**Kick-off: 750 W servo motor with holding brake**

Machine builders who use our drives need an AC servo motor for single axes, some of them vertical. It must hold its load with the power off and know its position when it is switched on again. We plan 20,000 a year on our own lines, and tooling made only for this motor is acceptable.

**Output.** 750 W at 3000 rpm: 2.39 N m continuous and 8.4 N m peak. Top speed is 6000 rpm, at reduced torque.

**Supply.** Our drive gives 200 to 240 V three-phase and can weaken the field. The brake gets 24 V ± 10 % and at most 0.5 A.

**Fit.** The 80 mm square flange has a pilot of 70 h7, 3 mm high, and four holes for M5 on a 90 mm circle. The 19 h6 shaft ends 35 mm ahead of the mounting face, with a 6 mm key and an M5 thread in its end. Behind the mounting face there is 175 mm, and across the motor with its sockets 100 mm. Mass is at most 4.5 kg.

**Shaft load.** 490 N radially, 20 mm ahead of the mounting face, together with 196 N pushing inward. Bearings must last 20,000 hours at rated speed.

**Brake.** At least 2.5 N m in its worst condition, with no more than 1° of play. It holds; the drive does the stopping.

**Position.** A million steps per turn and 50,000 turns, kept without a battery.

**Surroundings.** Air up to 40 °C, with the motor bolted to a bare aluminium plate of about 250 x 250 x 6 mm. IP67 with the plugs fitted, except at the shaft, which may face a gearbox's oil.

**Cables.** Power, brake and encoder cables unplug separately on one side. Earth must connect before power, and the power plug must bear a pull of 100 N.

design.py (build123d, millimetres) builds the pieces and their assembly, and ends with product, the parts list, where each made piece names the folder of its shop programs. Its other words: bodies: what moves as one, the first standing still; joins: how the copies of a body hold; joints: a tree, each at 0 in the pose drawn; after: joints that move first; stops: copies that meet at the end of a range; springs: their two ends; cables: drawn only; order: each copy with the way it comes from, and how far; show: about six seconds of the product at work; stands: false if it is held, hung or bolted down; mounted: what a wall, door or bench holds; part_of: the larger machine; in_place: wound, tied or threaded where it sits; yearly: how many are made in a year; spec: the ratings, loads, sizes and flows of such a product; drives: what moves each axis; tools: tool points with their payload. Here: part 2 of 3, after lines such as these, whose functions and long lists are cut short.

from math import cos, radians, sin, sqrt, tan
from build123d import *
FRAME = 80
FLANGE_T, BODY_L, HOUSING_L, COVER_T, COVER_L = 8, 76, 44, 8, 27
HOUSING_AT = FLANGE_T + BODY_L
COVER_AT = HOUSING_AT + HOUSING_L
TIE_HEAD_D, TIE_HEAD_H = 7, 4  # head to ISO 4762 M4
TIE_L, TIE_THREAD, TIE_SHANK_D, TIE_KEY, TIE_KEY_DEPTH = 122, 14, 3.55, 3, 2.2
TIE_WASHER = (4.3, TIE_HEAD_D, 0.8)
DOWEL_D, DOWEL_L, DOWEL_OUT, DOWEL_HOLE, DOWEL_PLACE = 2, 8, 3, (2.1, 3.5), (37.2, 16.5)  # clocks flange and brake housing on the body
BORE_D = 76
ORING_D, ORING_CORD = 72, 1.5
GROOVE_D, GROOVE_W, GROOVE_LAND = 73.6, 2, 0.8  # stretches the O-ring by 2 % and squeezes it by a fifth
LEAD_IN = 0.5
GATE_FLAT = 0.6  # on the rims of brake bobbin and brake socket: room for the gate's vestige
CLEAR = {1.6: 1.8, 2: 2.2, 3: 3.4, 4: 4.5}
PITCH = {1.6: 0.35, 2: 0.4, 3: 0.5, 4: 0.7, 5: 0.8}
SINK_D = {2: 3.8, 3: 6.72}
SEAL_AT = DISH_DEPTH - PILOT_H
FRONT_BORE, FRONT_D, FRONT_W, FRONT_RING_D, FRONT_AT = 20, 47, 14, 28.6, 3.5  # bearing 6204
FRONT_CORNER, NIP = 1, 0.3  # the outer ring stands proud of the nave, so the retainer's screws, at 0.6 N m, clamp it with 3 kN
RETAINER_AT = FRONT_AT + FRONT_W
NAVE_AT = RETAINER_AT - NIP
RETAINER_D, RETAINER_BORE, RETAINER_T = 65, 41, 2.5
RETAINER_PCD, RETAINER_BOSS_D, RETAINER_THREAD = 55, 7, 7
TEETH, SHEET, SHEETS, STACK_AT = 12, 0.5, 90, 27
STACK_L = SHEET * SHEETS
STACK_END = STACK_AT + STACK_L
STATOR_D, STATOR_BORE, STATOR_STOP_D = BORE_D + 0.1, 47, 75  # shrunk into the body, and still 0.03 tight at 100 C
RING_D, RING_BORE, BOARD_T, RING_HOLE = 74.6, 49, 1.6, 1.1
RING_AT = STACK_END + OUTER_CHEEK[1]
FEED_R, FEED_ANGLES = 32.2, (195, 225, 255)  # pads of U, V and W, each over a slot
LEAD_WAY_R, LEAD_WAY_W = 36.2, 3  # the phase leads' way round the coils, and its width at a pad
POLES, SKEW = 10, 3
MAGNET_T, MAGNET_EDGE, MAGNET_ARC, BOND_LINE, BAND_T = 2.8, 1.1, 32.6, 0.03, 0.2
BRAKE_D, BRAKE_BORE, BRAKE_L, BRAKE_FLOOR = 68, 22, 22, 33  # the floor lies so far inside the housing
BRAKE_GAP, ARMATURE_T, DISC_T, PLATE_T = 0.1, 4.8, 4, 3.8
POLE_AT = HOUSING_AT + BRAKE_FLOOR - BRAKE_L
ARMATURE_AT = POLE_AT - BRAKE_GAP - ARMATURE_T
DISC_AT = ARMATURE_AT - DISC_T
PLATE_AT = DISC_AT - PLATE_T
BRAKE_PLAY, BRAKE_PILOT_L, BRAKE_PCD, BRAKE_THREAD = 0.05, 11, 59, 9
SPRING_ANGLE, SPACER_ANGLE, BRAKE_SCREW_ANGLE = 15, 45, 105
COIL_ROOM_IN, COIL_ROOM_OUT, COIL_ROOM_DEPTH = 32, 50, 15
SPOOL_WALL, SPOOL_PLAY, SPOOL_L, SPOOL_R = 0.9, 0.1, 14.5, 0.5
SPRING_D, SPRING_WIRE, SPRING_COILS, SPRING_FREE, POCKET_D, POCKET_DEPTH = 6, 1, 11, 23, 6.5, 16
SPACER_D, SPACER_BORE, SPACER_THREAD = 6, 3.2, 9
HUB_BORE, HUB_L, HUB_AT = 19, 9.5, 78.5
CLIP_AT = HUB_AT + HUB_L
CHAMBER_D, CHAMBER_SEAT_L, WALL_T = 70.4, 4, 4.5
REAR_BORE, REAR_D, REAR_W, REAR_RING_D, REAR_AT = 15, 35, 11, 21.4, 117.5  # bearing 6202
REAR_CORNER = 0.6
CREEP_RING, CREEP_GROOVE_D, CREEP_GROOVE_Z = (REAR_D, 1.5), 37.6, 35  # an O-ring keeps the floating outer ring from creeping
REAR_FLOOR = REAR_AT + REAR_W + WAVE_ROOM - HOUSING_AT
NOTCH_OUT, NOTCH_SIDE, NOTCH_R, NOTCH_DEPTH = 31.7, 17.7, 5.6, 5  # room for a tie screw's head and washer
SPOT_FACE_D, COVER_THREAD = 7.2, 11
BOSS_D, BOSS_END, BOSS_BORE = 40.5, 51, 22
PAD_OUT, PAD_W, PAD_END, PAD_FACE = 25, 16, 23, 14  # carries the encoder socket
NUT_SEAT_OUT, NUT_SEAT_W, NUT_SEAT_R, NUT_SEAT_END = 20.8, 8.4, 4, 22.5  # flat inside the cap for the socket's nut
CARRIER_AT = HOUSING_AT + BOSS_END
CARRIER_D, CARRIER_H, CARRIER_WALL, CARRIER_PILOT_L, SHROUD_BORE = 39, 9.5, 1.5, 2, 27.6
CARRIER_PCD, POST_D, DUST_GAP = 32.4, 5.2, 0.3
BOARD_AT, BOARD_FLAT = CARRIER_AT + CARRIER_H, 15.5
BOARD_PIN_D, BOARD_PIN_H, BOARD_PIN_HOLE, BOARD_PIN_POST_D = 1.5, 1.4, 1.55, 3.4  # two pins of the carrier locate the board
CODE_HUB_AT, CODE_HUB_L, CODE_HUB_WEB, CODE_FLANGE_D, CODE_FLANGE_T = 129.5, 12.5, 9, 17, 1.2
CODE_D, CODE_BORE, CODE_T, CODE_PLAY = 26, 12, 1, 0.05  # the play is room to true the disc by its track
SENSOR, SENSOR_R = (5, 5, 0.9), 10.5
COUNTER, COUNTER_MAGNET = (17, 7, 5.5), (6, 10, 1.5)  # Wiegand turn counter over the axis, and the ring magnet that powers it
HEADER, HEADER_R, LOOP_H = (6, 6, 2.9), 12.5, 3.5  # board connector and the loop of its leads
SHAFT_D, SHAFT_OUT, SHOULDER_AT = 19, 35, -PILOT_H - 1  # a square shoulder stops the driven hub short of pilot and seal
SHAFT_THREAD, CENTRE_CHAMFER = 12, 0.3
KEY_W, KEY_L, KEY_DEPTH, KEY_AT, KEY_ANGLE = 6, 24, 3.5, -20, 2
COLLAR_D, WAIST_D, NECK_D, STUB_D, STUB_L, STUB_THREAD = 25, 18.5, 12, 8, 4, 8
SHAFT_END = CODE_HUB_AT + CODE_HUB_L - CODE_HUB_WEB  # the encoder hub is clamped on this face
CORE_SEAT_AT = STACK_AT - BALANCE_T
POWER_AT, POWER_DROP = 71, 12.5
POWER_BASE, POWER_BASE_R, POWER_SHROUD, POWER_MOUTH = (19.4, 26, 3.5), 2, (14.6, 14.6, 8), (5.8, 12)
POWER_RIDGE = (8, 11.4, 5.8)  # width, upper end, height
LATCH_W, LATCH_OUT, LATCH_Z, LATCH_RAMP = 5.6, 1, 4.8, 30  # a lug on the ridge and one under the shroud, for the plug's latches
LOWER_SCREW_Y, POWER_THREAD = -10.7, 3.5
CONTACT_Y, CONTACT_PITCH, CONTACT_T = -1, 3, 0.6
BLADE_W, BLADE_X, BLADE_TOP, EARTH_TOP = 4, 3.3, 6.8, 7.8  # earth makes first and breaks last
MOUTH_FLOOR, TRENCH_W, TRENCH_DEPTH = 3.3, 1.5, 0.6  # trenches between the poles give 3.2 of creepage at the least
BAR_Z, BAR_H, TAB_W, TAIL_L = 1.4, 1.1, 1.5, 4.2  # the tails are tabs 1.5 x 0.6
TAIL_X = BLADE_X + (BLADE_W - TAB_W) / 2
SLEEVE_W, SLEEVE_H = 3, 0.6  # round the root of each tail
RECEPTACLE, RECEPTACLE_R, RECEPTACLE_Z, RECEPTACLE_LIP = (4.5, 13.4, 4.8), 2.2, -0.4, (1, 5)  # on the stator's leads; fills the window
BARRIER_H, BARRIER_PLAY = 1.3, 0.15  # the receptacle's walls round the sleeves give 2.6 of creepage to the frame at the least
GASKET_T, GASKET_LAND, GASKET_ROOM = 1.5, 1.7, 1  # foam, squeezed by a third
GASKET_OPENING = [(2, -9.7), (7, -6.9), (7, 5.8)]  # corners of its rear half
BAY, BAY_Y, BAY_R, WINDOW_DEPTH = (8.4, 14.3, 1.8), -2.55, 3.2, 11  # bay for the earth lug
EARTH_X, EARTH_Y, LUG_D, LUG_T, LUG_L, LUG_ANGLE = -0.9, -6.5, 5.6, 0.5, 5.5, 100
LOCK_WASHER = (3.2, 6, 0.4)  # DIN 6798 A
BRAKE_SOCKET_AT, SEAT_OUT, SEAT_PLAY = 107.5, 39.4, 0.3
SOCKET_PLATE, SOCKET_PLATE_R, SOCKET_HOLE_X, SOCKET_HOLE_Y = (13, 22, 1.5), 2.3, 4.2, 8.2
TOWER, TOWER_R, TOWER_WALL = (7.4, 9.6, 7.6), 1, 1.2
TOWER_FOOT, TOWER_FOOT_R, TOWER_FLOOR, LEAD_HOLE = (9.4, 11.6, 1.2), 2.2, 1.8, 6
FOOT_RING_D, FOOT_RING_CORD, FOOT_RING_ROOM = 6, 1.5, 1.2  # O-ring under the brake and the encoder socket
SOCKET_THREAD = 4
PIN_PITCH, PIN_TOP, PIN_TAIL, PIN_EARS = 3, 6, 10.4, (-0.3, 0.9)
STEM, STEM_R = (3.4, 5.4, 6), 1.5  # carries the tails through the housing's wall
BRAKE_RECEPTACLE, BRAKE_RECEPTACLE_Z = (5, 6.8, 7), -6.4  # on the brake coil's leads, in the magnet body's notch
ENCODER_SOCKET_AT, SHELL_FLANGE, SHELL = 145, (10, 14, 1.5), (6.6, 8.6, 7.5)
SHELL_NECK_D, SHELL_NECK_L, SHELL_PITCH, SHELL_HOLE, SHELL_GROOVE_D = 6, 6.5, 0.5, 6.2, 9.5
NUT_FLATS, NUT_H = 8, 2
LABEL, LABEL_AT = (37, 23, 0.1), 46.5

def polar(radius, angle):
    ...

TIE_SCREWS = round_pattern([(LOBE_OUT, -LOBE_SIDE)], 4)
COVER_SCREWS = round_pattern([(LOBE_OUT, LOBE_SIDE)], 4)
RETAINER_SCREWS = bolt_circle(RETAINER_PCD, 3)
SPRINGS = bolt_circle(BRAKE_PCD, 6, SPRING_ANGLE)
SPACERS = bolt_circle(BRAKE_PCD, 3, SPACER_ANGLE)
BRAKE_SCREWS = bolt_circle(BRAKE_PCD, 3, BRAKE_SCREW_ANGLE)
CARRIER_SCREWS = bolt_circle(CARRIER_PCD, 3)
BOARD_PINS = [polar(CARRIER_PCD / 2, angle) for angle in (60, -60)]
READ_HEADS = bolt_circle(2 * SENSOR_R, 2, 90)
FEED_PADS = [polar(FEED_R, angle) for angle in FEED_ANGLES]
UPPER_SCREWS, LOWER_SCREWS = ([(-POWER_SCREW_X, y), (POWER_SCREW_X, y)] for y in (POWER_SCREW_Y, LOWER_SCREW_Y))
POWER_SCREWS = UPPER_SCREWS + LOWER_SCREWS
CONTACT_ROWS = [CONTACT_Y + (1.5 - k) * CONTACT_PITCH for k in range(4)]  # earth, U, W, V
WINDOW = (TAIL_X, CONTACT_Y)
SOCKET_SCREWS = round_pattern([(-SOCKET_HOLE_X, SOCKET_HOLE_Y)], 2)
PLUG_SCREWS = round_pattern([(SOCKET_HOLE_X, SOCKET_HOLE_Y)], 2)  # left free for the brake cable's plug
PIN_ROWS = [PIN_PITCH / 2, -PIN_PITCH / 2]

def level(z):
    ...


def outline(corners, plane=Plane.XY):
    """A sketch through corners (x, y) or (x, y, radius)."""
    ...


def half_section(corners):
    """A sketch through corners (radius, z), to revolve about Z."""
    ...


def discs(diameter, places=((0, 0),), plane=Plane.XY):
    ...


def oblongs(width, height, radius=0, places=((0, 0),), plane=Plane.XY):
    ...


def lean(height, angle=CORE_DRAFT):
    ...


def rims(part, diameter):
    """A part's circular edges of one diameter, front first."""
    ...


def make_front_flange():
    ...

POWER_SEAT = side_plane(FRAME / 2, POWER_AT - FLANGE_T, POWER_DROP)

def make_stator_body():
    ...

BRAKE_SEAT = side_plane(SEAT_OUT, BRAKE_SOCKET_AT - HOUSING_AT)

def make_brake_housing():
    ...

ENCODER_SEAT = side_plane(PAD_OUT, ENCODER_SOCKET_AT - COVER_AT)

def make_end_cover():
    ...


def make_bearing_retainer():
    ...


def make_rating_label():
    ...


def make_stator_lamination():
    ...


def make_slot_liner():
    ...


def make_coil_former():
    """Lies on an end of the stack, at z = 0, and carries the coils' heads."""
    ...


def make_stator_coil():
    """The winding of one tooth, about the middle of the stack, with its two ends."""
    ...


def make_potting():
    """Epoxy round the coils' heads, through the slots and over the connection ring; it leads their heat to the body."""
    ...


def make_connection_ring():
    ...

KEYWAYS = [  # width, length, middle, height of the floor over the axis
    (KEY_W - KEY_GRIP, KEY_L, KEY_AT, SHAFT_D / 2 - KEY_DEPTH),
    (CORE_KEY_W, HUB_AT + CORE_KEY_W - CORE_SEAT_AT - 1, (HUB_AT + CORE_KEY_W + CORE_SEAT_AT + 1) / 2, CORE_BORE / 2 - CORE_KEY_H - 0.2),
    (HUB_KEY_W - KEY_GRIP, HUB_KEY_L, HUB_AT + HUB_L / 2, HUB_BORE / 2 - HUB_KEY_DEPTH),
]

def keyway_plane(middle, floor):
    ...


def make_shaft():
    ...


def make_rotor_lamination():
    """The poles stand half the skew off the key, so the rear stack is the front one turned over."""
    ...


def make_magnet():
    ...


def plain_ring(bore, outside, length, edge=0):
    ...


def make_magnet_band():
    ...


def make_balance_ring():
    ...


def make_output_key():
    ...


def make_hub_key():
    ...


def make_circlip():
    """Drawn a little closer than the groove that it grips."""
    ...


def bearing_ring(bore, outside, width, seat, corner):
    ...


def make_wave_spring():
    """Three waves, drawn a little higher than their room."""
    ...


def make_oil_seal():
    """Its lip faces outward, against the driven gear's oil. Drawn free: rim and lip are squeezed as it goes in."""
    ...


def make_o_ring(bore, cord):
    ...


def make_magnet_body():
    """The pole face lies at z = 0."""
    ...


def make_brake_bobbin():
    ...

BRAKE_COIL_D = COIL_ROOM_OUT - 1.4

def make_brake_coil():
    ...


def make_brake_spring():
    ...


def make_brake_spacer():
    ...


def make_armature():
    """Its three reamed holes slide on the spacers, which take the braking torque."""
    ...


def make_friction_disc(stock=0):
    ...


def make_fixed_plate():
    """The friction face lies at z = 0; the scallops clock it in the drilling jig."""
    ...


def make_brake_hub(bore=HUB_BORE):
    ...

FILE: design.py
# ---- Encoder

def make_encoder_carrier():
    """Its floor runs close round the hub's neck and keeps brake dust off the code disc."""
    hole, pilot, shroud, rim = NECK_D / 2 + DUST_GAP, BOSS_BORE / 2 - 0.05, SHROUD_BORE / 2, CARRIER_D / 2
    slope, pin, tip = lean(CARRIER_H - CARRIER_WALL, 1), BOARD_PIN_D / 2, CARRIER_H + BOARD_PIN_H
    with BuildPart() as board_pin:
        revolve(half_section([(0, CARRIER_H), (pin, CARRIER_H), (pin - lean(BOARD_PIN_H, 1), tip - 0.3), (pin - 0.3, tip), (0, tip)]), Axis.Z)
    with BuildPart() as carrier:
        revolve(half_section([
            (hole, 0), (pilot - CARRIER_WALL, 0), (pilot - CARRIER_WALL + 0.1, -CARRIER_PILOT_L), (pilot - 0.4, -CARRIER_PILOT_L),
            (pilot, 0.4 - CARRIER_PILOT_L), (pilot, 0), (rim, 0), (rim - 0.1, CARRIER_WALL), (shroud + CARRIER_WALL, CARRIER_WALL),
            (shroud + CARRIER_WALL - slope, CARRIER_H - 0.3), (shroud + slope, CARRIER_H - 0.3), (shroud, CARRIER_WALL),
            (hole + 0.1, CARRIER_WALL)]), Axis.Z)
        extrude(discs(POST_D, CARRIER_SCREWS, level(CARRIER_WALL)), CARRIER_H - CARRIER_WALL, taper=1)
        extrude(discs(BOARD_PIN_POST_D, BOARD_PINS, level(CARRIER_WALL)), CARRIER_H - CARRIER_WALL, taper=1)
        with Locations(*BOARD_PINS):
            add(board_pin.part)
        extrude(discs(CLEAR[2] + 0.2, CARRIER_SCREWS), CARRIER_H, taper=0.6, mode=Mode.SUBTRACT)
    return carrier.part


CODE_SEAT, CODE_HUB_END = CODE_HUB_L - CODE_T, CODE_HUB_L + COUNTER_MAGNET[2]
CODE_HUB_OUTSIDE = [(NECK_D / 2, 0), (NECK_D / 2, CODE_SEAT - CODE_FLANGE_T), (CODE_FLANGE_D / 2, CODE_SEAT - CODE_FLANGE_T),
                    (CODE_FLANGE_D / 2, CODE_SEAT), (CODE_BORE / 2 - CODE_PLAY, CODE_SEAT),
                    (CODE_BORE / 2 - CODE_PLAY, CODE_HUB_END - 0.3), (CODE_BORE / 2 - CODE_PLAY - 0.3, CODE_HUB_END)]
MAGNET_SEAT = [(COUNTER_MAGNET[1] / 2 + 0.3, CODE_HUB_END), (COUNTER_MAGNET[1] / 2 + BOND_LINE, CODE_HUB_END - 0.3),
               (COUNTER_MAGNET[1] / 2 + BOND_LINE, CODE_HUB_L)]
CODE_HUB_BORE = [(STUB_D / 2 + 0.4, 0), (STUB_D / 2, 0.4), (STUB_D / 2, CODE_HUB_L - CODE_HUB_WEB), (CLEAR[3] / 2, CODE_HUB_L - CODE_HUB_WEB)]


def make_encoder_hub():
    with BuildPart() as hub:
        revolve(half_section([*CODE_HUB_OUTSIDE, *MAGNET_SEAT, (CLEAR[3] / 2, CODE_HUB_L), *CODE_HUB_BORE[::-1]]), Axis.Z)
    return hub.part


def make_code_disc():
    return plain_ring(CODE_BORE, CODE_D, CODE_T, 0.2)


def make_encoder_board():
    with BuildPart() as board:
        with BuildSketch():
            Circle(CARRIER_D / 2)
            with Locations((-BOARD_FLAT, 0)):
                Rectangle(CARRIER_D, CARRIER_D, align=(Align.MAX, Align.CENTER), mode=Mode.SUBTRACT)
            with Locations(*CARRIER_SCREWS):
                Circle(CLEAR[2] / 2, mode=Mode.SUBTRACT)
            with Locations(*BOARD_PINS):
                Circle(BOARD_PIN_HOLE / 2, mode=Mode.SUBTRACT)
        extrude(amount=BOARD_T)
    return board.part


def make_optical_sensor():
    with BuildPart() as sensor:
        extrude(oblongs(*SENSOR[:2]), -SENSOR[2])
    return sensor.part


def make_turn_counter():
    with BuildPart() as counter:
        extrude(oblongs(*COUNTER[:2], 0.5), COUNTER[2])
    return counter.part


def make_board_connector():
    with BuildPart() as connector:
        extrude(oblongs(*HEADER[:2], 0.3), HEADER[2])
        extrude(oblongs(HEADER[0] - 2, 2, places=[(0, 1 - HEADER[1] / 2)], plane=level(HEADER[2])), -0.5, mode=Mode.SUBTRACT)
    return connector.part


# ---- Sockets

UPRIGHT = Rot(90, 0, 0) * Pos(0, 0, -CONTACT_T / 2)


def in_rows(contact, rows):
    """The contacts as they stand in their socket, which is moulded round them."""
    return [Pos(0, y) * UPRIGHT * contact for y in rows]


def power_contacts():
    return in_rows(make_earth_contact(), CONTACT_ROWS[:1]) + in_rows(make_power_contact(), CONTACT_ROWS[1:])


def gasket_outline(grown=0):
    """The gasket's opening, or a line so far outside it."""
    corners = [(x, y, RECEPTACLE_R) for x, y in GASKET_OPENING]
    with BuildSketch() as sketch:
        add(outline([*corners, *[(-x, *rest) for x, *rest in corners[::-1]]]))
        if grown:
            offset(amount=grown)
    return sketch.sketch


LATCH_ROOTS = (POWER_RIDGE[1], CONTACT_Y - POWER_SHROUD[1] / 2)


def make_power_socket():
    """The plug's seal lies on the shroud's rim, and its two latches hook under the lugs."""
    mouths, contacts = [(-BLADE_X, CONTACT_Y), (BLADE_X, CONTACT_Y)], power_contacts()
    trenches = [(x, y - CONTACT_PITCH / 2) for x, _ in mouths for y in CONTACT_ROWS[:-1]]
    ridge_foot, gasket_top = CONTACT_Y + POWER_SHROUD[1] / 2 - 1, GASKET_OPENING[-1][1] + GASKET_LAND
    with BuildPart() as socket:
        extrude(oblongs(*POWER_BASE[:2], POWER_BASE_R), POWER_BASE[2], taper=1)
        fillet(socket.edges().group_by(Axis.Z)[-1], 0.5)
        # Ridge that keys the plug, and the shroud that guides it
        extrude(oblongs(POWER_RIDGE[0], POWER_RIDGE[1] - ridge_foot, 1, [(0, (POWER_RIDGE[1] + ridge_foot) / 2)]), POWER_RIDGE[2], taper=1)
        extrude(oblongs(*POWER_SHROUD[:2], 1.5, [(0, CONTACT_Y)]), POWER_SHROUD[2], taper=1)
        chamfer(socket.edges().group_by(Axis.Z)[-1], 0.3)
        # Latch lugs: a square catch, and a ramp that runs up to the ridge's top or into the shroud
        for root, way, top in zip(LATCH_ROOTS, (1, -1), (POWER_RIDGE[2], POWER_SHROUD[2] - 1)):
            nose, land, back = root + way * LATCH_OUT, LATCH_Z + 0.4, root - way * 0.5
            extrude(outline([(back, LATCH_Z), (nose, LATCH_Z), (nose - way * 0.02, land), (nose - way * lean(top - land, LATCH_RAMP), top), (back, top)],
                            Plane.YZ), LATCH_W / 2, both=True)
        # Mouths, with a trench between each two poles
        extrude(oblongs(*POWER_MOUTH, 0.5, mouths, level(POWER_SHROUD[2])), MOUTH_FLOOR - POWER_SHROUD[2], taper=1, mode=Mode.SUBTRACT)
        extrude(oblongs(POWER_MOUTH[0] - 0.2, TRENCH_W, 0.2, trenches, level(MOUTH_FLOOR)), -TRENCH_DEPTH, taper=1, mode=Mode.SUBTRACT)
        # Room for the gasket, and a sleeve round each tail
        extrude(gasket_outline(GASKET_LAND + 0.1), GASKET_ROOM, mode=Mode.SUBTRACT)
        extrude(oblongs(SLEEVE_W, CONTACT_PITCH - TRENCH_W, 0.3, [(TAIL_X, y) for y in CONTACT_ROWS], level(GASKET_ROOM)), -SLEEVE_H, taper=1)
        # Core under the ridge, screw holes and contacts
        extrude(oblongs(POWER_RIDGE[0] - 3, POWER_RIDGE[1] - gasket_top - 2.2, 0.6, [(0, (POWER_RIDGE[1] + gasket_top) / 2 - 0.1)]), POWER_RIDGE[2] - 1.8,
                taper=1, mode=Mode.SUBTRACT)
        extrude(discs(CLEAR[1.6], POWER_SCREWS), POWER_BASE[2], mode=Mode.SUBTRACT)
        add(contacts, mode=Mode.SUBTRACT)
    return socket.part


def blade_contact(top):
    """Two blades and a tail on a bar that is buried in the moulding; flat, with Y out of the socket."""
    outer, inner, r = BLADE_X + BLADE_W / 2, BLADE_X - BLADE_W / 2, CONTACT_T / 2
    blade = [(outer, top, 2 * r), (inner, top, 2 * r), (inner, BAR_Z + BAR_H, r)]
    with BuildPart() as contact:
        extrude(outline([(-outer, BAR_Z, r), (outer - TAB_W, BAR_Z, r), (outer - TAB_W, -TAIL_L, 2 * r), (outer, -TAIL_L, 2 * r),
                         *blade, *[(-x, *rest) for x, *rest in blade[::-1]]]), CONTACT_T)
    return contact.part


def make_power_contact():
    return blade_contact(BLADE_TOP)


def make_earth_contact():
    return blade_contact(EARTH_TOP)


def tab_slots(x, rows, face, depth):
    """A receptacle's slots for the tabs, each with a funnel; its springs are left out."""
    places = [(x, y) for y in rows]
    with BuildPart() as slots:
        extrude(oblongs(TAB_W, CONTACT_T, places=places, plane=level(face)), -depth)
        extrude(oblongs(TAB_W + 2.4 * LEAD_IN, CONTACT_T + 2.4 * LEAD_IN, places=places, plane=level(face)), -LEAD_IN, taper=45)
    return slots.part


def make_power_receptacle():
    """Its lip keys it, and stops on the floor of the bay."""
    slots, side = tab_slots(TAIL_X, CONTACT_ROWS, RECEPTACLE_Z, RECEPTACLE[2]), TAIL_X - RECEPTACLE[0] / 2
    with BuildPart() as receptacle:
        extrude(oblongs(*RECEPTACLE[:2], RECEPTACLE_R, [WINDOW], level(RECEPTACLE_Z)), -RECEPTACLE[2])
        chamfer(receptacle.edges().group_by(Axis.Z)[0], 0.3)
        extrude(oblongs(2 * RECEPTACLE_LIP[0], RECEPTACLE_LIP[1], places=[(side, 0)], plane=level(RECEPTACLE_Z)), -BAY[2] - RECEPTACLE_Z)
        # Barrier, with a pocket for each of the socket's sleeves
        extrude(oblongs(*RECEPTACLE[:2], RECEPTACLE_R, [WINDOW], level(RECEPTACLE_Z)), BARRIER_H)
        extrude(oblongs(SLEEVE_W + 2 * BARRIER_PLAY, CONTACT_PITCH - TRENCH_W + 2 * BARRIER_PLAY, 0.5, [(TAIL_X, y) for y in CONTACT_ROWS],
                        level(RECEPTACLE_Z)), BARRIER_H, mode=Mode.SUBTRACT)
        add(slots, mode=Mode.SUBTRACT)
    return receptacle.part


def make_socket_gasket():
    with BuildPart() as gasket:
        extrude(gasket_outline(GASKET_LAND), GASKET_T)
        extrude(gasket_outline(), GASKET_T, mode=Mode.SUBTRACT)
    return gasket.part


def make_earth_lug():
    with BuildPart() as lug:
        with BuildSketch():
            Circle(LUG_D / 2)
            Rectangle(LUG_L, 2, align=(Align.MIN, Align.CENTER))
            Circle(1.6, mode=Mode.SUBTRACT)
        extrude(amount=LUG_T)
        extrude(oblongs(2, 2, 0.6, [(0, 1)], Plane.YZ.offset(LUG_L)), -2.2)
    return lug.part


FOOT_FLAT = TOWER_FOOT[1] / 2 - 0.1 - GATE_FLAT


def make_brake_socket():
    mouth, contacts = [size - 2 * TOWER_WALL for size in TOWER[:2]], in_rows(make_brake_contact(), PIN_ROWS)
    with BuildPart() as socket:
        extrude(oblongs(TOWER_FOOT[0] - 0.2, TOWER_FOOT[1] - 0.2, TOWER_FOOT_R), -TOWER_FOOT[2])
        # Flat for the gate, under the socket plate and outside the O-ring
        split(bisect_by=Plane.ZX.offset(FOOT_FLAT), keep=Keep.BOTTOM)
        extrude(oblongs(*TOWER[:2], TOWER_R), TOWER[2], taper=0.7)
        extrude(oblongs(*STEM[:2], STEM_R), -STEM[2], taper=0.7)
        # Two large corners key the plug
        w, h = mouth[0] / 2, mouth[1] / 2
        extrude(outline([(w, h, 0.4), (-w, h, 1.4), (-w, -h, 1.4), (w, -h, 0.4)], level(TOWER[2])), TOWER_FLOOR - TOWER[2], taper=0.7, mode=Mode.SUBTRACT)
        add(contacts, mode=Mode.SUBTRACT)
    return socket.part


def make_brake_contact():
    """A tab at each end, and two ears that anchor it in the moulding; flat, with Y out of the socket."""
    r, edge = CONTACT_T / 2, TAB_W / 2
    side = [(edge, -PIN_TAIL, 2 * r), (edge, PIN_EARS[0]), *[(TAB_W, z, r) for z in PIN_EARS], (edge, PIN_EARS[1]), (edge, PIN_TOP, 2 * r)]
    with BuildPart() as contact:
        extrude(outline([*side, *[(-x, *rest) for x, *rest in side[::-1]]]), CONTACT_T)
    return contact.part


def make_brake_receptacle():
    slots = tab_slots(0, PIN_ROWS, BRAKE_RECEPTACLE_Z, BRAKE_RECEPTACLE[2])
    with BuildPart() as receptacle:
        extrude(oblongs(*BRAKE_RECEPTACLE[:2], 0.5, plane=level(BRAKE_RECEPTACLE_Z)), -BRAKE_RECEPTACLE[2])
        add(slots, mode=Mode.SUBTRACT)
    return receptacle.part


def make_socket_plate():
    with BuildPart() as plate:
        extrude(oblongs(*SOCKET_PLATE[:2], SOCKET_PLATE_R), SOCKET_PLATE[2])
        extrude(oblongs(TOWER[0] + 0.2, TOWER[1] + 0.2, TOWER_R), SOCKET_PLATE[2], mode=Mode.SUBTRACT)
        extrude(discs(CLEAR[2], PLUG_SCREWS), SOCKET_PLATE[2], mode=Mode.SUBTRACT)
        with Locations(level(SOCKET_PLATE[2])), Locations(*SOCKET_SCREWS):
            CounterSinkHole(CLEAR[2] / 2, SINK_D[2] / 2, counter_sink_angle=90)
    return plate.part


def make_encoder_socket():
    with BuildPart() as socket:
        extrude(oblongs(*SHELL_FLANGE[:2], 1), SHELL_FLANGE[2])
        extrude(oblongs(*SHELL[:2], 1), SHELL[2])
        extrude(discs(SHELL_NECK_D), -SHELL_NECK_L)
        extrude(oblongs(SHELL[0] - 1, SHELL[1] - 1, 0.5, plane=level(SHELL[2])), -4, mode=Mode.SUBTRACT)
        with BuildSketch(level(SHELL[2] - 4)):
            with GridLocations(2, 2, 2, 3):
                Circle(0.3)
        extrude(amount=3.2)
    return socket.part


def make_socket_nut():
    with BuildPart() as nut:
        with BuildSketch():
            RegularPolygon(NUT_FLATS / 2, 6, major_radius=False)
            Circle(SHELL_NECK_D / 2, mode=Mode.SUBTRACT)
        extrude(amount=-NUT_H)
    return nut.part


# ---- Screws

def screw(d, length, head, key, key_depth):
    """head: its half section from the shank to the top; key: across the flats, or None for a cross recess."""
    top, tip = head[-1][1], 0.12 * d
    with BuildPart() as part:
        revolve(half_section([(0, -length), (d / 2 - tip, -length), (d / 2, tip - length), *head, (0, top)]), Axis.Z)
        with BuildSketch(level(top)):
            if key:
                RegularPolygon(key / 2, 6, major_radius=False)
            else:
                Rectangle(d, d / 4)
                Rectangle(d / 4, d)
        extrude(amount=-key_depth, mode=Mode.SUBTRACT)
    return part.part


def cap_screw(d, length):
    across, key = {1.6: (3, 1.5), 4: (7, 3)}[d]  # ISO 4762
    return screw(d, length, [(d / 2, 0), (across / 2, 0), (across / 2, 0.9 * d), (0.45 * across, d)], key, 0.55 * d)


def make_tie_screw():
    """A rolled M4 on a shank of its pitch diameter."""
    shank, head, run_out = TIE_SHANK_D / 2, TIE_HEAD_D / 2, TIE_THREAD - TIE_L
    return screw(4, TIE_L, [(2, run_out), (shank, run_out), (shank, 0), (head, 0), (head, TIE_HEAD_H - 0.4), (head - 0.4, TIE_HEAD_H)],
                 TIE_KEY, TIE_KEY_DEPTH)


def make_dowel():
    with BuildPart() as dowel:
        extrude(discs(DOWEL_D), DOWEL_L)
        chamfer(rims(dowel, DOWEL_D), 0.3)
    return dowel.part


def pan_screw(d, length):
    height = {2: 1.6, 4: 3.1}[d]  # ISO 7045
    return screw(d, length, [(d / 2, 0), (d, 0), (d, height, 0.55 * height)], None, 0.6 * height)


def button_screw(length):
    return screw(3, length, [(1.5, 0), (2.85, 0), (2.85, 1.65, 1.4)], 2, 1)  # ISO 7380 M3


def countersunk_screw(d, length):
    return screw(d, length, [(d / 2, (d - SINK_D[d]) / 2), (SINK_D[d] / 2, 0)], {2: 1.3, 3: 2}[d], 0.4 * d)


# ---- Places in the product

AXIS = Location(Plane((0, 0, FRAME / 2), x_dir=(0, 1, 0), z_dir=(1, 0, 0)))
OVER = Rot(0, 180, 0)


def at(station, place=(0, 0), angle=0):
    return AXIS * Pos(*place, station) * Rot(0, 0, angle)


def on_rotor(station, angle=0):
    return at(station, angle=KEY_ANGLE + angle)


POWER_SOCKET = at(FLANGE_T) * Location(POWER_SEAT)
EARTH_LUG = POWER_SOCKET * Pos(EARTH_X, EARTH_Y, -BAY[2]) * Rot(0, 0, LUG_ANGLE)
BRAKE_SOCKET = at(HOUSING_AT) * Location(BRAKE_SEAT)
ENCODER_SOCKET = at(COVER_AT) * Location(ENCODER_SEAT)
STACK_MIDDLE = STACK_AT + STACK_L / 2
SPOOL_AT = POLE_AT + COIL_ROOM_DEPTH - SPOOL_L
ORING_SET_IN = GROOVE_LAND + GROOVE_W / 2
TOOTH_ANGLES = [360 * k / TEETH for k in range(TEETH)]
POLE_ANGLES = [360 * k / POLES for k in range(POLES)]

if __name__ == "__main__":
    stator_lamination, rotor_lamination, magnet = make_stator_lamination(), make_rotor_lamination(), make_magnet()
    slot_liner, coil_former, stator_coil = make_slot_liner(), make_coil_former(), make_stator_coil()
    balance_ring, socket_o_ring = make_balance_ring(), make_o_ring(FOOT_RING_D, FOOT_RING_CORD)
    o_ring = make_o_ring(GROOVE_D - 0.1, ORING_CORD)  # as it lies stretched in its groove
    brake_spring, brake_spacer, tie_screw = make_brake_spring(), make_brake_spacer(), make_tie_screw()
    power_contact, brake_contact = make_power_contact(), make_brake_contact()
    assembly = Compound(children=[
        at(0) * make_front_flange(),  # Front flange-1
        at(FLANGE_T) * make_stator_body(),  # Stator body-1
        at(HOUSING_AT) * make_brake_housing(),  # Brake housing-1
        at(COVER_AT) * make_end_cover(),  # End cover-1
        Pos(LABEL_AT, 0, FRAME) * make_rating_label(),  # Rating label-1
        *[at(station) * o_ring for station in (FLANGE_T + ORING_SET_IN, HOUSING_AT - ORING_SET_IN, COVER_AT + ORING_SET_IN)],  # O-ring
        *[at(station, DOWEL_PLACE) * make_dowel() for station in (FLANGE_T - DOWEL_OUT, HOUSING_AT + DOWEL_OUT - DOWEL_L)],  # Frame dowel
        *[at(COVER_AT - NOTCH_DEPTH, place) * plain_ring(*TIE_WASHER, 0.15) for place in TIE_SCREWS],  # Tie washer
        *[at(COVER_AT - NOTCH_DEPTH + TIE_WASHER[2], place) * tie_screw for place in TIE_SCREWS],  # Tie screw
        *[at(COVER_AT + COVER_T, place) * pan_screw(4, 16) for place in COVER_SCREWS],  # Cover screw
        at(SEAL_AT) * make_oil_seal(),  # Oil seal-1
        at(FRONT_AT) * bearing_ring(FRONT_RING_D, FRONT_D, FRONT_W, FRONT_D, FRONT_CORNER),  # Front bearing outer ring-1
        at(FRONT_AT) * bearing_ring(FRONT_BORE, FRONT_RING_D, FRONT_W, FRONT_BORE, FRONT_CORNER),  # Front bearing inner ring-1
        at(RETAINER_AT) * make_bearing_retainer(),  # Bearing retainer-1
        *[at(RETAINER_AT + RETAINER_T, place) * countersunk_screw(3, 8) for place in RETAINER_SCREWS],  # Retainer screw
        at(REAR_AT) * bearing_ring(REAR_RING_D, REAR_D, REAR_W, REAR_D, REAR_CORNER),  # Rear bearing outer ring-1
        at(REAR_AT) * bearing_ring(REAR_BORE, REAR_RING_D, REAR_W, REAR_BORE, REAR_CORNER),  # Rear bearing inner ring-1
        at(REAR_AT + REAR_W) * make_wave_spring(),  # Wave washer-1
        at(HOUSING_AT + CREEP_GROOVE_Z + GROOVE_W / 2) * make_o_ring(*CREEP_RING),  # Bearing O-ring-1

        *[at(STACK_AT + k * SHEET) * stator_lamination for k in range(SHEETS)],  # Stator lamination
        *[at(STACK_MIDDLE, angle=angle + 180 / TEETH) * slot_liner for angle in TOOTH_ANGLES],  # Slot liner
        at(STACK_AT) * Rot(180, 0, 0) * coil_former,  # Coil former-1
        at(STACK_END) * coil_former,  # Coil former-2
        *[at(STACK_MIDDLE, angle=angle) * stator_coil for angle in TOOTH_ANGLES],  # Stator coil
        at(STACK_MIDDLE) * make_potting(),  # Potting-1
        at(RING_AT) * make_connection_ring(),  # Connection ring-1
        POWER_SOCKET * make_power_receptacle(),  # Power receptacle-1

        on_rotor(0) * make_shaft(),  # Shaft-1
        on_rotor(0) * Location(keyway_plane(*KEYWAYS[0][2:])) * make_output_key(),  # Output key-1
        on_rotor(0) * Location(keyway_plane(*KEYWAYS[2][2:])) * make_hub_key(),  # Hub key-1
        *[on_rotor(STACK_AT + k * SHEET) * rotor_lamination for k in range(SHEETS // 2)],  # Rotor lamination
        *[on_rotor(STACK_MIDDLE + (k + 1) * SHEET) * OVER * rotor_lamination for k in range(SHEETS // 2)],  # Rotor lamination
        *[on_rotor(STACK_AT, angle + SKEW / 2) * magnet for angle in POLE_ANGLES],  # Rotor magnet
        *[on_rotor(STACK_MIDDLE, angle - SKEW / 2) * magnet for angle in POLE_ANGLES],  # Rotor magnet
        on_rotor(STACK_AT) * make_magnet_band(),  # Magnet band-1
        *[on_rotor(station) * balance_ring for station in (CORE_SEAT_AT, STACK_END)],  # Balance ring

        at(POLE_AT) * make_magnet_body(),  # Brake magnet body-1
        at(SPOOL_AT) * make_brake_bobbin(),  # Brake bobbin-1
        at(SPOOL_AT) * make_brake_coil(),  # Brake coil-1
        BRAKE_SOCKET * make_brake_receptacle(),  # Brake receptacle-1
        *[at(POLE_AT - BRAKE_GAP, place) * brake_spring for place in SPRINGS],  # Brake spring
        *[at(DISC_AT, place) * brake_spacer for place in SPACERS],  # Brake spacer
        at(ARMATURE_AT) * make_armature(),  # Armature-1
        on_rotor(DISC_AT) * make_friction_disc(),  # Friction disc-1
        on_rotor(HUB_AT) * make_brake_hub(),  # Brake hub-1
        on_rotor(CLIP_AT) * make_circlip(),  # Hub circlip-1
        at(DISC_AT, angle=SPACER_ANGLE) * Rot(180, 0, 0) * make_fixed_plate(),  # Fixed plate-1
        *[at(PLATE_AT, place) * OVER * countersunk_screw(3, 20) for place in SPACERS],  # Plate screw
        *[at(HOUSING_AT + BRAKE_FLOOR + WALL_T, place) * cap_screw(4, 12) for place in BRAKE_SCREWS],  # Brake screw

        at(CARRIER_AT) * make_encoder_carrier(),  # Encoder carrier-1
        on_rotor(CODE_HUB_AT) * make_encoder_hub(),  # Encoder hub-1
        on_rotor(CODE_HUB_AT + CODE_SEAT) * make_code_disc(),  # Code disc-1
        on_rotor(CODE_HUB_AT + CODE_HUB_L) * button_screw(16),  # Hub screw-1
        on_rotor(CODE_HUB_AT + CODE_HUB_L) * plain_ring(*COUNTER_MAGNET),  # Counter magnet-1
        at(BOARD_AT) * make_encoder_board(),  # Encoder board-1
        *[at(BOARD_AT, place) * make_optical_sensor() for place in READ_HEADS],  # Optical sensor
        at(BOARD_AT + BOARD_T) * make_turn_counter(),  # Turn counter-1

        at(BOARD_AT + BOARD_T, (0, HEADER_R), 90) * make_board_connector(),  # Board connector-1
        *[at(BOARD_AT + BOARD_T, place) * pan_screw(2, 14) for place in CARRIER_SCREWS],  # Board screw
        ENCODER_SOCKET * make_encoder_socket(),  # Encoder socket-1
        ENCODER_SOCKET * Pos(0, 0, -FOOT_RING_ROOM / 2) * socket_o_ring,  # Socket O-ring-1
        ENCODER_SOCKET * Pos(0, 0, NUT_SEAT_OUT - PAD_OUT) * make_socket_nut(),  # Socket nut-1

        POWER_SOCKET * make_socket_gasket(),  # Socket gasket-1
        POWER_SOCKET * make_power_socket(),  # Power socket-1
        POWER_SOCKET * Pos(0, CONTACT_ROWS[0]) * UPRIGHT * make_earth_contact(),  # Earth contact-1
        *[POWER_SOCKET * Pos(0, y) * UPRIGHT * power_contact for y in CONTACT_ROWS[1:]],  # Power contact
        *[POWER_SOCKET * Pos(*place, POWER_BASE[2]) * cap_screw(1.6, 6) for place in UPPER_SCREWS],  # Power socket screw
        *[POWER_SOCKET * Pos(*place, POWER_BASE[2]) * cap_screw(1.6, 6) for place in LOWER_SCREWS],  # Lower socket screw
        EARTH_LUG * make_earth_lug(),  # Earth lug-1
        EARTH_LUG * Pos(0, 0, LUG_T) * plain_ring(*LOCK_WASHER),  # Lock washer-1
        EARTH_LUG * Pos(0, 0, LUG_T + LOCK_WASHER[2]) * button_screw(5),  # Earth screw-1
        BRAKE_SOCKET * Pos(0, 0, -TOWER_FOOT[2] - FOOT_RING_ROOM / 2) * socket_o_ring,  # Socket O-ring-2
        BRAKE_SOCKET * make_brake_socket(),  # Brake socket-1
        *[BRAKE_SOCKET * Pos(0, y) * UPRIGHT * brake_contact for y in PIN_ROWS],  # Brake contact
        BRAKE_SOCKET * make_socket_plate(),  # Socket plate-1
        *[BRAKE_SOCKET * Pos(*place, SOCKET_PLATE[2]) * countersunk_screw(2, 5) for place in SOCKET_SCREWS],  # Socket plate screw
    ])


# ---- The product

FRONT, REAR, SIDE, INWARD, UP = [-1, 0, 0], [1, 0, 0], [0, -1, 0], [0, 1, 0], [0, 0, 1]


def copies(name, count, first=1):
    return [f"{name}-{k}" for k in range(first, first + count)]


def spot(place, x=0, y=0, z=0):
    return list((place * Pos(x, y, z)).position)


def tapped(d, places, plane, depth):
    return [{"male": False, "d": d, "pitch": PITCH[d], "from": spot(Location(plane), *place), "to": spot(Location(plane), *place, depth)}
            for place in places]


def made(folder, material, finish, **more):
    return {"folder": folder, "material": material, "finish": finish, **more}


def bought(name, material, finish, grams, **more):
    return {"bought": name, "material": material, "finish": finish, "grams": grams, **more}


def put(names, way, travel):
    return {"put": [names] if isinstance(names, str) else names, "from": way, "travel": travel}


def lead(d, colour, *points):
    return {"d": d, "finish": f"{colour} plastic", "through": [["frame", point, way] for point, way in points]}


def phase_lead(colour, row, pad, lane, passes):
    """From its tab, in a lane round the coil former's cheeks, at the angles that it passes, to its pad."""
    way = [(spot(at(POWER_AT + TAIL_X + lane, polar(LEAD_WAY_R, angle))), [0, *polar(1, angle + 90)]) for angle in passes]
    return lead(1.3, colour, (spot(POWER_SOCKET, TAIL_X, CONTACT_ROWS[row], -TAIL_L), INWARD), *way,
                (spot(at(RING_AT, FEED_PADS[pad])), [1, *polar(-1, FEED_ANGLES[pad])]))


def encoder_lead(colour, offset):
    """From the socket round the turn counter, in a loop that lets the cover come off, into the board's connector."""
    radius, board = HEADER_R - offset, BOARD_AT + BOARD_T
    way = [(spot(at(board + LOOP_H, polar(radius, angle))), [0, *polar(1, angle + 90)]) for angle in (210, 270, 330, 30)]
    return lead(0.7, colour, (spot(ENCODER_SOCKET, 1.2, offset, -SHELL_NECK_L), [0.5, 1, 0]), *way,
                (spot(at(board + HEADER[2] / 2, (HEADER[1] / 2, radius))), SIDE))


STATOR_SHEETS, ROTOR_SHEETS = copies("Stator lamination", SHEETS), copies("Rotor lamination", SHEETS)
ROTOR_STACKS = ROTOR_SHEETS[:SHEETS // 2], ROTOR_SHEETS[SHEETS // 2:]
POWER_CONTACTS = ["Earth contact-1", *copies("Power contact", 3)]
POWER_SCREW_COPIES = copies("Power socket screw", 2) + copies("Lower socket screw", 2)
LINERS, COILS, MAGNETS = copies("Slot liner", TEETH), copies("Stator coil", TEETH), copies("Rotor magnet", 2 * POLES)
FRONT_BEARING = ["Front bearing outer ring-1", "Front bearing inner ring-1"]
REAR_BEARING = ["Rear bearing outer ring-1", "Rear bearing inner ring-1"]
BLACK = "#29292e paint"

product = {
    "name": "AC servo motor, 750 W, with holding brake",
    "yearly": 20000,
    "pieces": {
        "Front flange": made("front_flange", "aluminium A380", "aluminium", threads=[
            *tapped(4, TIE_SCREWS, level(FLANGE_T), -FLANGE_T), *tapped(3, RETAINER_SCREWS, level(NAVE_AT), -RETAINER_THREAD)]),
        "Stator body": made("stator_body", "aluminium 6063-T6", BLACK, threads=[
            *tapped(1.6, UPPER_SCREWS[:1], POWER_SEAT, (BORE_D - FRAME) / 2), *tapped(1.6, UPPER_SCREWS[1:], POWER_SEAT, (STATOR_STOP_D - FRAME) / 2),
            *tapped(1.6, LOWER_SCREWS, POWER_SEAT, -POWER_THREAD), *tapped(3, [(EARTH_X, EARTH_Y)], POWER_SEAT.offset(-BAY[2]), -5)]),
        "Brake housing": made("brake_housing", "aluminium A380", "aluminium", threads=[
            *tapped(4, COVER_SCREWS, level(HOUSING_L), -COVER_THREAD), *tapped(2, CARRIER_SCREWS, level(BOSS_END), REAR_FLOOR - BOSS_END),
            *tapped(2, SOCKET_SCREWS + PLUG_SCREWS, BRAKE_SEAT, -SOCKET_THREAD)]),
        "End cover": made("end_cover", "aluminium A380", BLACK),
        "Tie screw": made("tie_screw", "bolt steel 23MnB4", "blackened steel", threads=[
            {"male": True, "d": 4, "pitch": PITCH[4], "from": [0, 0, TIE_THREAD - TIE_L], "to": [0, 0, -TIE_L]}]),
        "Rating label": made("rating_label", "PET", "white plastic"),
        "Bearing retainer": made("bearing_retainer", "steel DC01", "zinc steel"),
        "Stator lamination": made("stator_lamination", "electrical steel M400-50A", "steel"),
        "Slot liner": made("slot_liner", "PET", "white plastic"),  # polyester film faced with fleece, class F
        "Coil former": made("coil_former", "PPS-GF40", "#e6e0cc plastic"),
        "Connection ring": made("connection_ring", "FR4", "green plastic"),
        "Shaft": made("shaft", "steel C45", "steel", threads=[
            *tapped(5, [(0, 0)], level(-SHAFT_OUT), SHAFT_THREAD), *tapped(3, [(0, 0)], level(SHAFT_END), -STUB_THREAD)]),
        "Rotor lamination": made("rotor_lamination", "electrical steel M400-50A", "steel"),
        "Balance ring": made("balance_ring", "sintered stainless steel", "stainless steel"),
        "Brake magnet body": made("magnet_body", "mild steel S235", "zinc steel", threads=[
            *tapped(3, SPACERS, level(0), SPACER_THREAD), *tapped(4, BRAKE_SCREWS, level(BRAKE_L), -BRAKE_THREAD)]),
        "Brake bobbin": made("brake_bobbin", "PBT-GF30 V0", "black plastic"),
        "Brake spring": made("brake_spring", "spring steel", "steel"),
        "Brake spacer": made("brake_spacer", "stainless steel 303", "stainless steel"),
        "Armature": made("armature", "mild steel S235", "steel"),
        "Friction disc": made("friction_disc", "bakelite", "#3b3028 plastic"),  # resin-bonded friction lining
        "Brake hub": made("brake_hub", "sintered steel", "steel"),
        "Fixed plate": made("fixed_plate", "mild steel S235", "steel"),
        "Encoder carrier": made("encoder_carrier", "PBT-GF30 V0", "black plastic"),
        "Encoder hub": made("encoder_hub", "aluminium 6061-T6", "aluminium"),
        "Encoder board": made("encoder_board", "FR4", "green plastic"),
        "Socket gasket": made("socket_gasket", "foam", "black rubber"),  # closed-cell silicone foam
        "Power socket": made("power_socket", "PBT-GF30 V0", "black plastic"),
        "Power contact": made("power_contact", "brass C260", "gold"),
        "Earth contact": made("earth_contact", "brass C260", "gold"),
        "Brake socket": made("brake_socket", "PBT-GF30 V0", "black plastic"),
        "Brake contact": made("brake_contact", "brass C260", "gold"),
        "Socket plate": made("socket_plate", "aluminium 5052-H32", "aluminium"),

        "Stator coil": bought("enamelled copper wire 0.71 mm, grade 2, class F, 37 turns, 4.6 A", "copper", "copper", 15.3),
        "Potting": bought("epoxy potting resin, class F, mineral filled", "epoxy", "#5a4632 plastic", 48),
        "Brake coil": bought("enamelled copper wire 0.236 mm, class F, 1250 turns, 24 V 9 W", "copper", "copper", 66),
        "Rotor magnet": bought("NdFeB N45SH arc magnet 12 x 2.8 x 22.5, nickel plated", "NdFeB", "nickel", 4.5),
        "Magnet band": bought("glass-fibre banding tape 0.2 mm, resin impregnated", "glass fibre", "#c9c08e plastic", 2.5),
        "Code disc": bought("reflective glass code disc 26 x 12 x 1, absolute", "glass", "chrome", 1),
        "Optical sensor": bought("reflective absolute read head with LED, 23 bits, SPI, 5 V, 125 C", "epoxy", "black plastic", 0.1),
        "Turn counter": bought("Wiegand turn counter module with Hall sensor and FRAM, 16 bits, I2C, 3.3 V, 125 C", "epoxy", "black plastic", 1.2),
        "Counter magnet": bought("SmCo ring magnet 10 x 6 x 1.5, two poles across", "SmCo", "steel", 0.6),
        "Board connector": bought("keyed connector, 4 poles at 1 mm, gold plated, header with plug, 1 A, 125 C", "LCP", "black plastic", 0.2),
        "Power receptacle": bought("keyed crimp receptacle for tabs 1.5 x 0.6, 4 poles at 3 mm, sealed, 250 V 9 A, 150 C", "PPS-GF40", "#e6e0cc plastic", 0.7),
        "Brake receptacle": bought("crimp receptacle for tabs 1.5 x 0.6, 2 poles at 3 mm, 9 A, 150 C", "PPS-GF40", "#e6e0cc plastic", 0.5),
        "Encoder socket": bought("shielded panel receptacle, 6 poles, supply inlet for 5 V and RS-485, IP67, 1 A, neck M6x0.5", "zinc", "nickel", 3, threads=[
            {"male": True, "d": SHELL_NECK_D, "pitch": SHELL_PITCH, "from": [0, 0, -2], "to": [0, 0, -SHELL_NECK_L]}]),
        "Socket nut": bought("panel nut M6x0.5", "brass C360", "nickel", 0.45, threads=[
            {"male": False, "d": SHELL_NECK_D, "pitch": SHELL_PITCH, "from": [0, 0, 0], "to": [0, 0, -NUT_H]}]),
        "Earth lug": bought("ring terminal M3, 0.5 mm2, tinned", "copper", "tin", 0.14),
        "Oil seal": bought("shaft lip seal G 20x26x4", "rubber FKM", "black rubber", 1.8),
        "Wave washer": bought("bearing preload wave washer 34 x 28 x 0.4, free height 3", "spring steel", "blackened steel", 1, flexible=True),
        # Sealed with FKM and greased for life with polyurea grease for 160 C; balls, cage and seals count with the outer ring
        "Front bearing outer ring": {"bought": "BEARING 6204", "grams": 74},
        "Front bearing inner ring": {"bought": "BEARING 6204", "grams": 32},
        "Rear bearing outer ring": {"bought": "BEARING 6202", "grams": 31},
        "Rear bearing inner ring": {"bought": "BEARING 6202", "grams": 14},
        "O-ring": bought(f"O-ring {ORING_D} x {ORING_CORD}, 70 Shore A", "rubber FKM", "black rubber", 0.5),
        "Bearing O-ring": {"bought": f"ORING {CREEP_RING[0]}x{CREEP_RING[1]}", "material": "rubber FKM"},
        "Socket O-ring": {"bought": f"ORING {FOOT_RING_D}x{FOOT_RING_CORD}", "material": "rubber FKM"},
        "Output key": bought("parallel key DIN 6885 A 6x6x24", "steel C45", "blackened steel", 6.4),
        "Hub key": bought("parallel key DIN 6885 A 4x4x8", "steel C45", "steel", 0.9),
        "Hub circlip": bought("retaining clip DIN 471 19x1.2", "spring steel", "blackened steel", 1.2, flexible=True),
        "Frame dowel": {"bought": f"ISO2338 {DOWEL_D}x{DOWEL_L}"},
        "Tie washer": bought("ribbed safety washer 4.3 x 7 x 0.8", "spring steel", "blackened steel", 0.15),
        "Cover screw": {"bought": "ISO7045 M4x16", "finish": "blackened steel"},
        "Retainer screw": {"bought": "ISO10642 M3x8"},
        "Plate screw": {"bought": "ISO10642 M3x20"},
        "Brake screw": {"bought": "ISO4762 M4x12"},
        "Hub screw": {"bought": "ISO7380 M3x16", "material": "stainless steel 316", "finish": "stainless steel"},
        "Board screw": {"bought": "ISO7045 M2x14"},
        "Earth screw": {"bought": "ISO7380 M3x5"},
        "Lock washer": bought("serrated lock washer DIN 6798 A 3.2", "spring steel", "zinc steel", 0.06),
        "Power socket screw": {"bought": "ISO4762 M1.6x6", "finish": "stainless steel"},
        "Lower socket screw": {"bought": "ISO4762 M1.6x6", "finish": "blackened steel"},
        "Socket plate screw": bought("countersunk screw DIN 965 M2x5", "stainless steel 304", "stainless steel", 0.15, threads=[
            {"male": True, "d": 2, "pitch": PITCH[2], "from": [0, 0, -1], "to": [0, 0, -5]}]),
    },
    "bodies": {
        "frame": ["Front flange-1"],
        "rotor": ["Shaft-1", "Output key-1", "Hub key-1", *ROTOR_SHEETS, *MAGNETS, "Magnet band-1", *copies("Balance ring", 2),
                  FRONT_BEARING[1], REAR_BEARING[1], "Brake hub-1", "Hub circlip-1", "Encoder hub-1", "Code disc-1", "Hub screw-1", "Counter magnet-1"],
        "armature": ["Armature-1"],
        "friction disc": ["Friction disc-1"],
    },
    "joins": [
        # The laminations are bonded into stacks by their varnish
        *[[a, b, "glue"] for sheets in (STATOR_SHEETS, *ROTOR_STACKS) for a, b in zip(sheets, sheets[1:])],
        *[[sheet, "Stator body-1", "press"] for sheet in STATOR_SHEETS],
        # The potting resin bonds formers, liners and coils, and locks the stator in the body
        ["Coil former-1", STATOR_SHEETS[0], "glue"],
        ["Coil former-2", STATOR_SHEETS[-1], "glue"],
        *[[coil, other, "glue"] for coil, liner in zip(COILS, LINERS) for other in (liner, "Coil former-2", "Potting-1")],
        ["Potting-1", "Stator body-1", "glue"],
        *[[coil, "Connection ring-1", "solder"] for coil in COILS],
        *[[name, "Stator body-1", "press"] for name in ("Power receptacle-1", *copies("Frame dowel", 2))],
        *[[name, "Shaft-1", "press"] for name in (*ROTOR_SHEETS, *copies("Balance ring", 2), "Output key-1", "Hub key-1",
                                                  FRONT_BEARING[1], REAR_BEARING[1])],
        # The sintered hub slides on, free of hoop stress; key and circlip hold it, and retaining compound takes up its play
        ["Brake hub-1", "Shaft-1", "glue"],
        ["Hub circlip-1", "Shaft-1", "clamp"],
        # A magnet's main bond is to the edges of all laminations of its stack; only the one at its end is listed
        *[[magnet, "Balance ring-1", "glue"] for magnet in MAGNETS[:POLES]],
        *[[magnet, "Balance ring-2", "glue"] for magnet in MAGNETS[POLES:]],
        *[["Magnet band-1", magnet, "glue"] for magnet in MAGNETS],
        ["Oil seal-1", "Front flange-1", "press"],
        ["Brake coil-1", "Brake bobbin-1", "glue"],
        ["Brake bobbin-1", "Brake magnet body-1", "glue"],
        ["Brake receptacle-1", "Brake magnet body-1", "glue"],
        *[[name, "Encoder hub-1", "glue"] for name in ("Code disc-1", "Counter magnet-1")],
        *[[name, "Encoder board-1", "solder"] for name in (*copies("Optical sensor", 2), "Turn counter-1", "Board connector-1")],
        *[[contact, "Power socket-1", "overmould"] for contact in POWER_CONTACTS],
        *[[contact, "Brake socket-1", "overmould"] for contact in copies("Brake contact", 2)],
        ["Rating label-1", "Stator body-1", "glue"],
        # Locking sealant shuts the power socket's screw holes, and holds the one screw that turns.
        # All other threads but the earth screw's take a removable locking compound
        *[[name, "Stator body-1", "glue"] for name in POWER_SCREW_COPIES],
        ["Hub screw-1", "Shaft-1", "glue"],
    ],
    "joints": [
        {"name": "shaft", "type": "hinge", "on": "frame", "moves": "rotor", "at": spot(at(FRONT_AT + FRONT_W / 2)), "axis": REAR,
         "after": {"brake release": BRAKE_GAP}},
        # At 24 V the brake coil pulls the armature onto the magnet body with some 690 N (530 when hot at 21.6 V), against 307 N of springs
        {"name": "brake release", "type": "slide", "on": "frame", "moves": "armature", "at": spot(at(ARMATURE_AT)), "axis": REAR,
         "range": [0, BRAKE_GAP]},
        {"name": "disc float", "type": "slide", "on": "rotor", "moves": "friction disc", "at": spot(at(DISC_AT)), "axis": REAR,
         "range": [0, BRAKE_GAP], "after": {"brake release": BRAKE_GAP}},
    ],
    "stops": [
        {"joint": "brake release", "at": 0, "between": ["Armature-1", "Friction disc-1"]},
        {"joint": "brake release", "at": BRAKE_GAP, "between": ["Armature-1", "Brake magnet body-1"]},
        {"joint": "disc float", "at": 0, "between": ["Friction disc-1", "Fixed plate-1"]},
        {"joint": "disc float", "at": BRAKE_GAP, "between": ["Friction disc-1", "Armature-1"]},
    ],
    "springs": [{"copy": name, "from": ["frame", spot(at(POLE_AT + POCKET_DEPTH, place))], "to": ["armature", spot(at(POLE_AT - BRAKE_GAP, place))]}
                for name, place in zip(copies("Brake spring", len(SPRINGS)), SPRINGS)],
    "drives": [
        {"joint": "shaft", "by": [STATOR_SHEETS[0], MAGNETS[0]], "rated": 2.39, "peak": 8.4, "speed": 36000, "brake": True},
    ],
    "tools": [{"on": "Shaft-1", "at": spot(at(KEY_AT)), "payload_kg": 50}],
    # Rails, all from the drive's cabinet, which also holds the fuses, the overload trip, the stop circuit (safe torque off)
    # and the brake's relay and varistor:
    #   200 V three-phase, 4.6 A rated, 17.2 A peak: power socket, its receptacle, leads U, V, W of 0.5 mm2, connection ring, twelve coils in star
    #   protective earth: the power socket's top contact, the receptacle, earth lead, lug and screw in the stator body; bare joint faces carry it on
    #   24 V, 0.37 A: brake socket, its receptacle, two leads of 0.2 mm2, brake coil
    #   5 V, 0.15 A, and the RS-485 pair: encoder socket, four leads of 0.08 mm2, board connector, encoder board; the shell takes the shield
    #   no supply: the turn counter lives on the pulses of its Wiegand wire while the 5 V is off
    # All leads have fluoropolymer insulation.
    "cables": [
        phase_lead("red", 1, 0, 0, ()),
        phase_lead("white", 3, 1, 1, (217,)),
        phase_lead("blue", 2, 2, -1.2, (210, 228, 246)),
        lead(1.3, "green", (spot(POWER_SOCKET, TAIL_X - TAB_W / 2, CONTACT_ROWS[0], 0.8 - BAY[2]), FRONT), (spot(EARTH_LUG, LUG_L, 0, 1), [0.2, 0, -1])),
        *[lead(1, colour, (spot(BRAKE_SOCKET, 0, y, -PIN_TAIL), INWARD), (spot(at(BRAKE_SOCKET_AT, (-sqrt(BRAKE_COIL_D ** 2 / 4 - y ** 2), y))), INWARD))
          for colour, y in zip(("red", "blue"), PIN_ROWS)],
        *[encoder_lead(colour, offset) for colour, offset in zip(("red", "black", "blue", "white"), (1.5, 0.5, -0.5, -1.5))],
    ],
    "order": [
        # Laminations leave their dies as stacks, bonded under heat, and are handled as such from there on
        *[{"group": name, "steps": [{"put": sheets[:1]}, *[put(sheet, REAR, 10) for sheet in sheets[1:]]]}
          for name, sheets in (("front core", ROTOR_STACKS[0]), ("rear core", ROTOR_STACKS[1]), ("stator core", STATOR_SHEETS))],
        # The motor is built up on its shaft, which stands in the nest and takes the force of every press on the rotor
        {"put": ["Shaft-1"]},
        put("Balance ring-1", REAR, 125),
        put("@front core", REAR, 120),
        put("@rear core", REAR, 100),
        *[put(name, [0, *polar(1, KEY_ANGLE + angle)], 15) for name, angle in zip(MAGNETS, 2 * POLE_ANGLES)],
        put("Balance ring-2", REAR, 75),
        {"put": ["Magnet band-1"], "in_place": "wound"},
        put("Hub key-1", [0, *polar(1, 90 + KEY_ANGLE)], 25),
        put("Brake hub-1", REAR, 70),
        put("Hub circlip-1", REAR, 60),
        put("Bearing retainer-1", FRONT, 65),
        put(FRONT_BEARING, FRONT, 60),  # pressed by its inner ring, with the shaft's rear shoulder on the anvil; the flange slides over it
        {"group": "flange", "steps": [{"put": ["Front flange-1"]}, put("O-ring-1", REAR, 20)]},
        put("@flange", FRONT, 60),
        put(copies("Retainer screw", 3), REAR, 135),
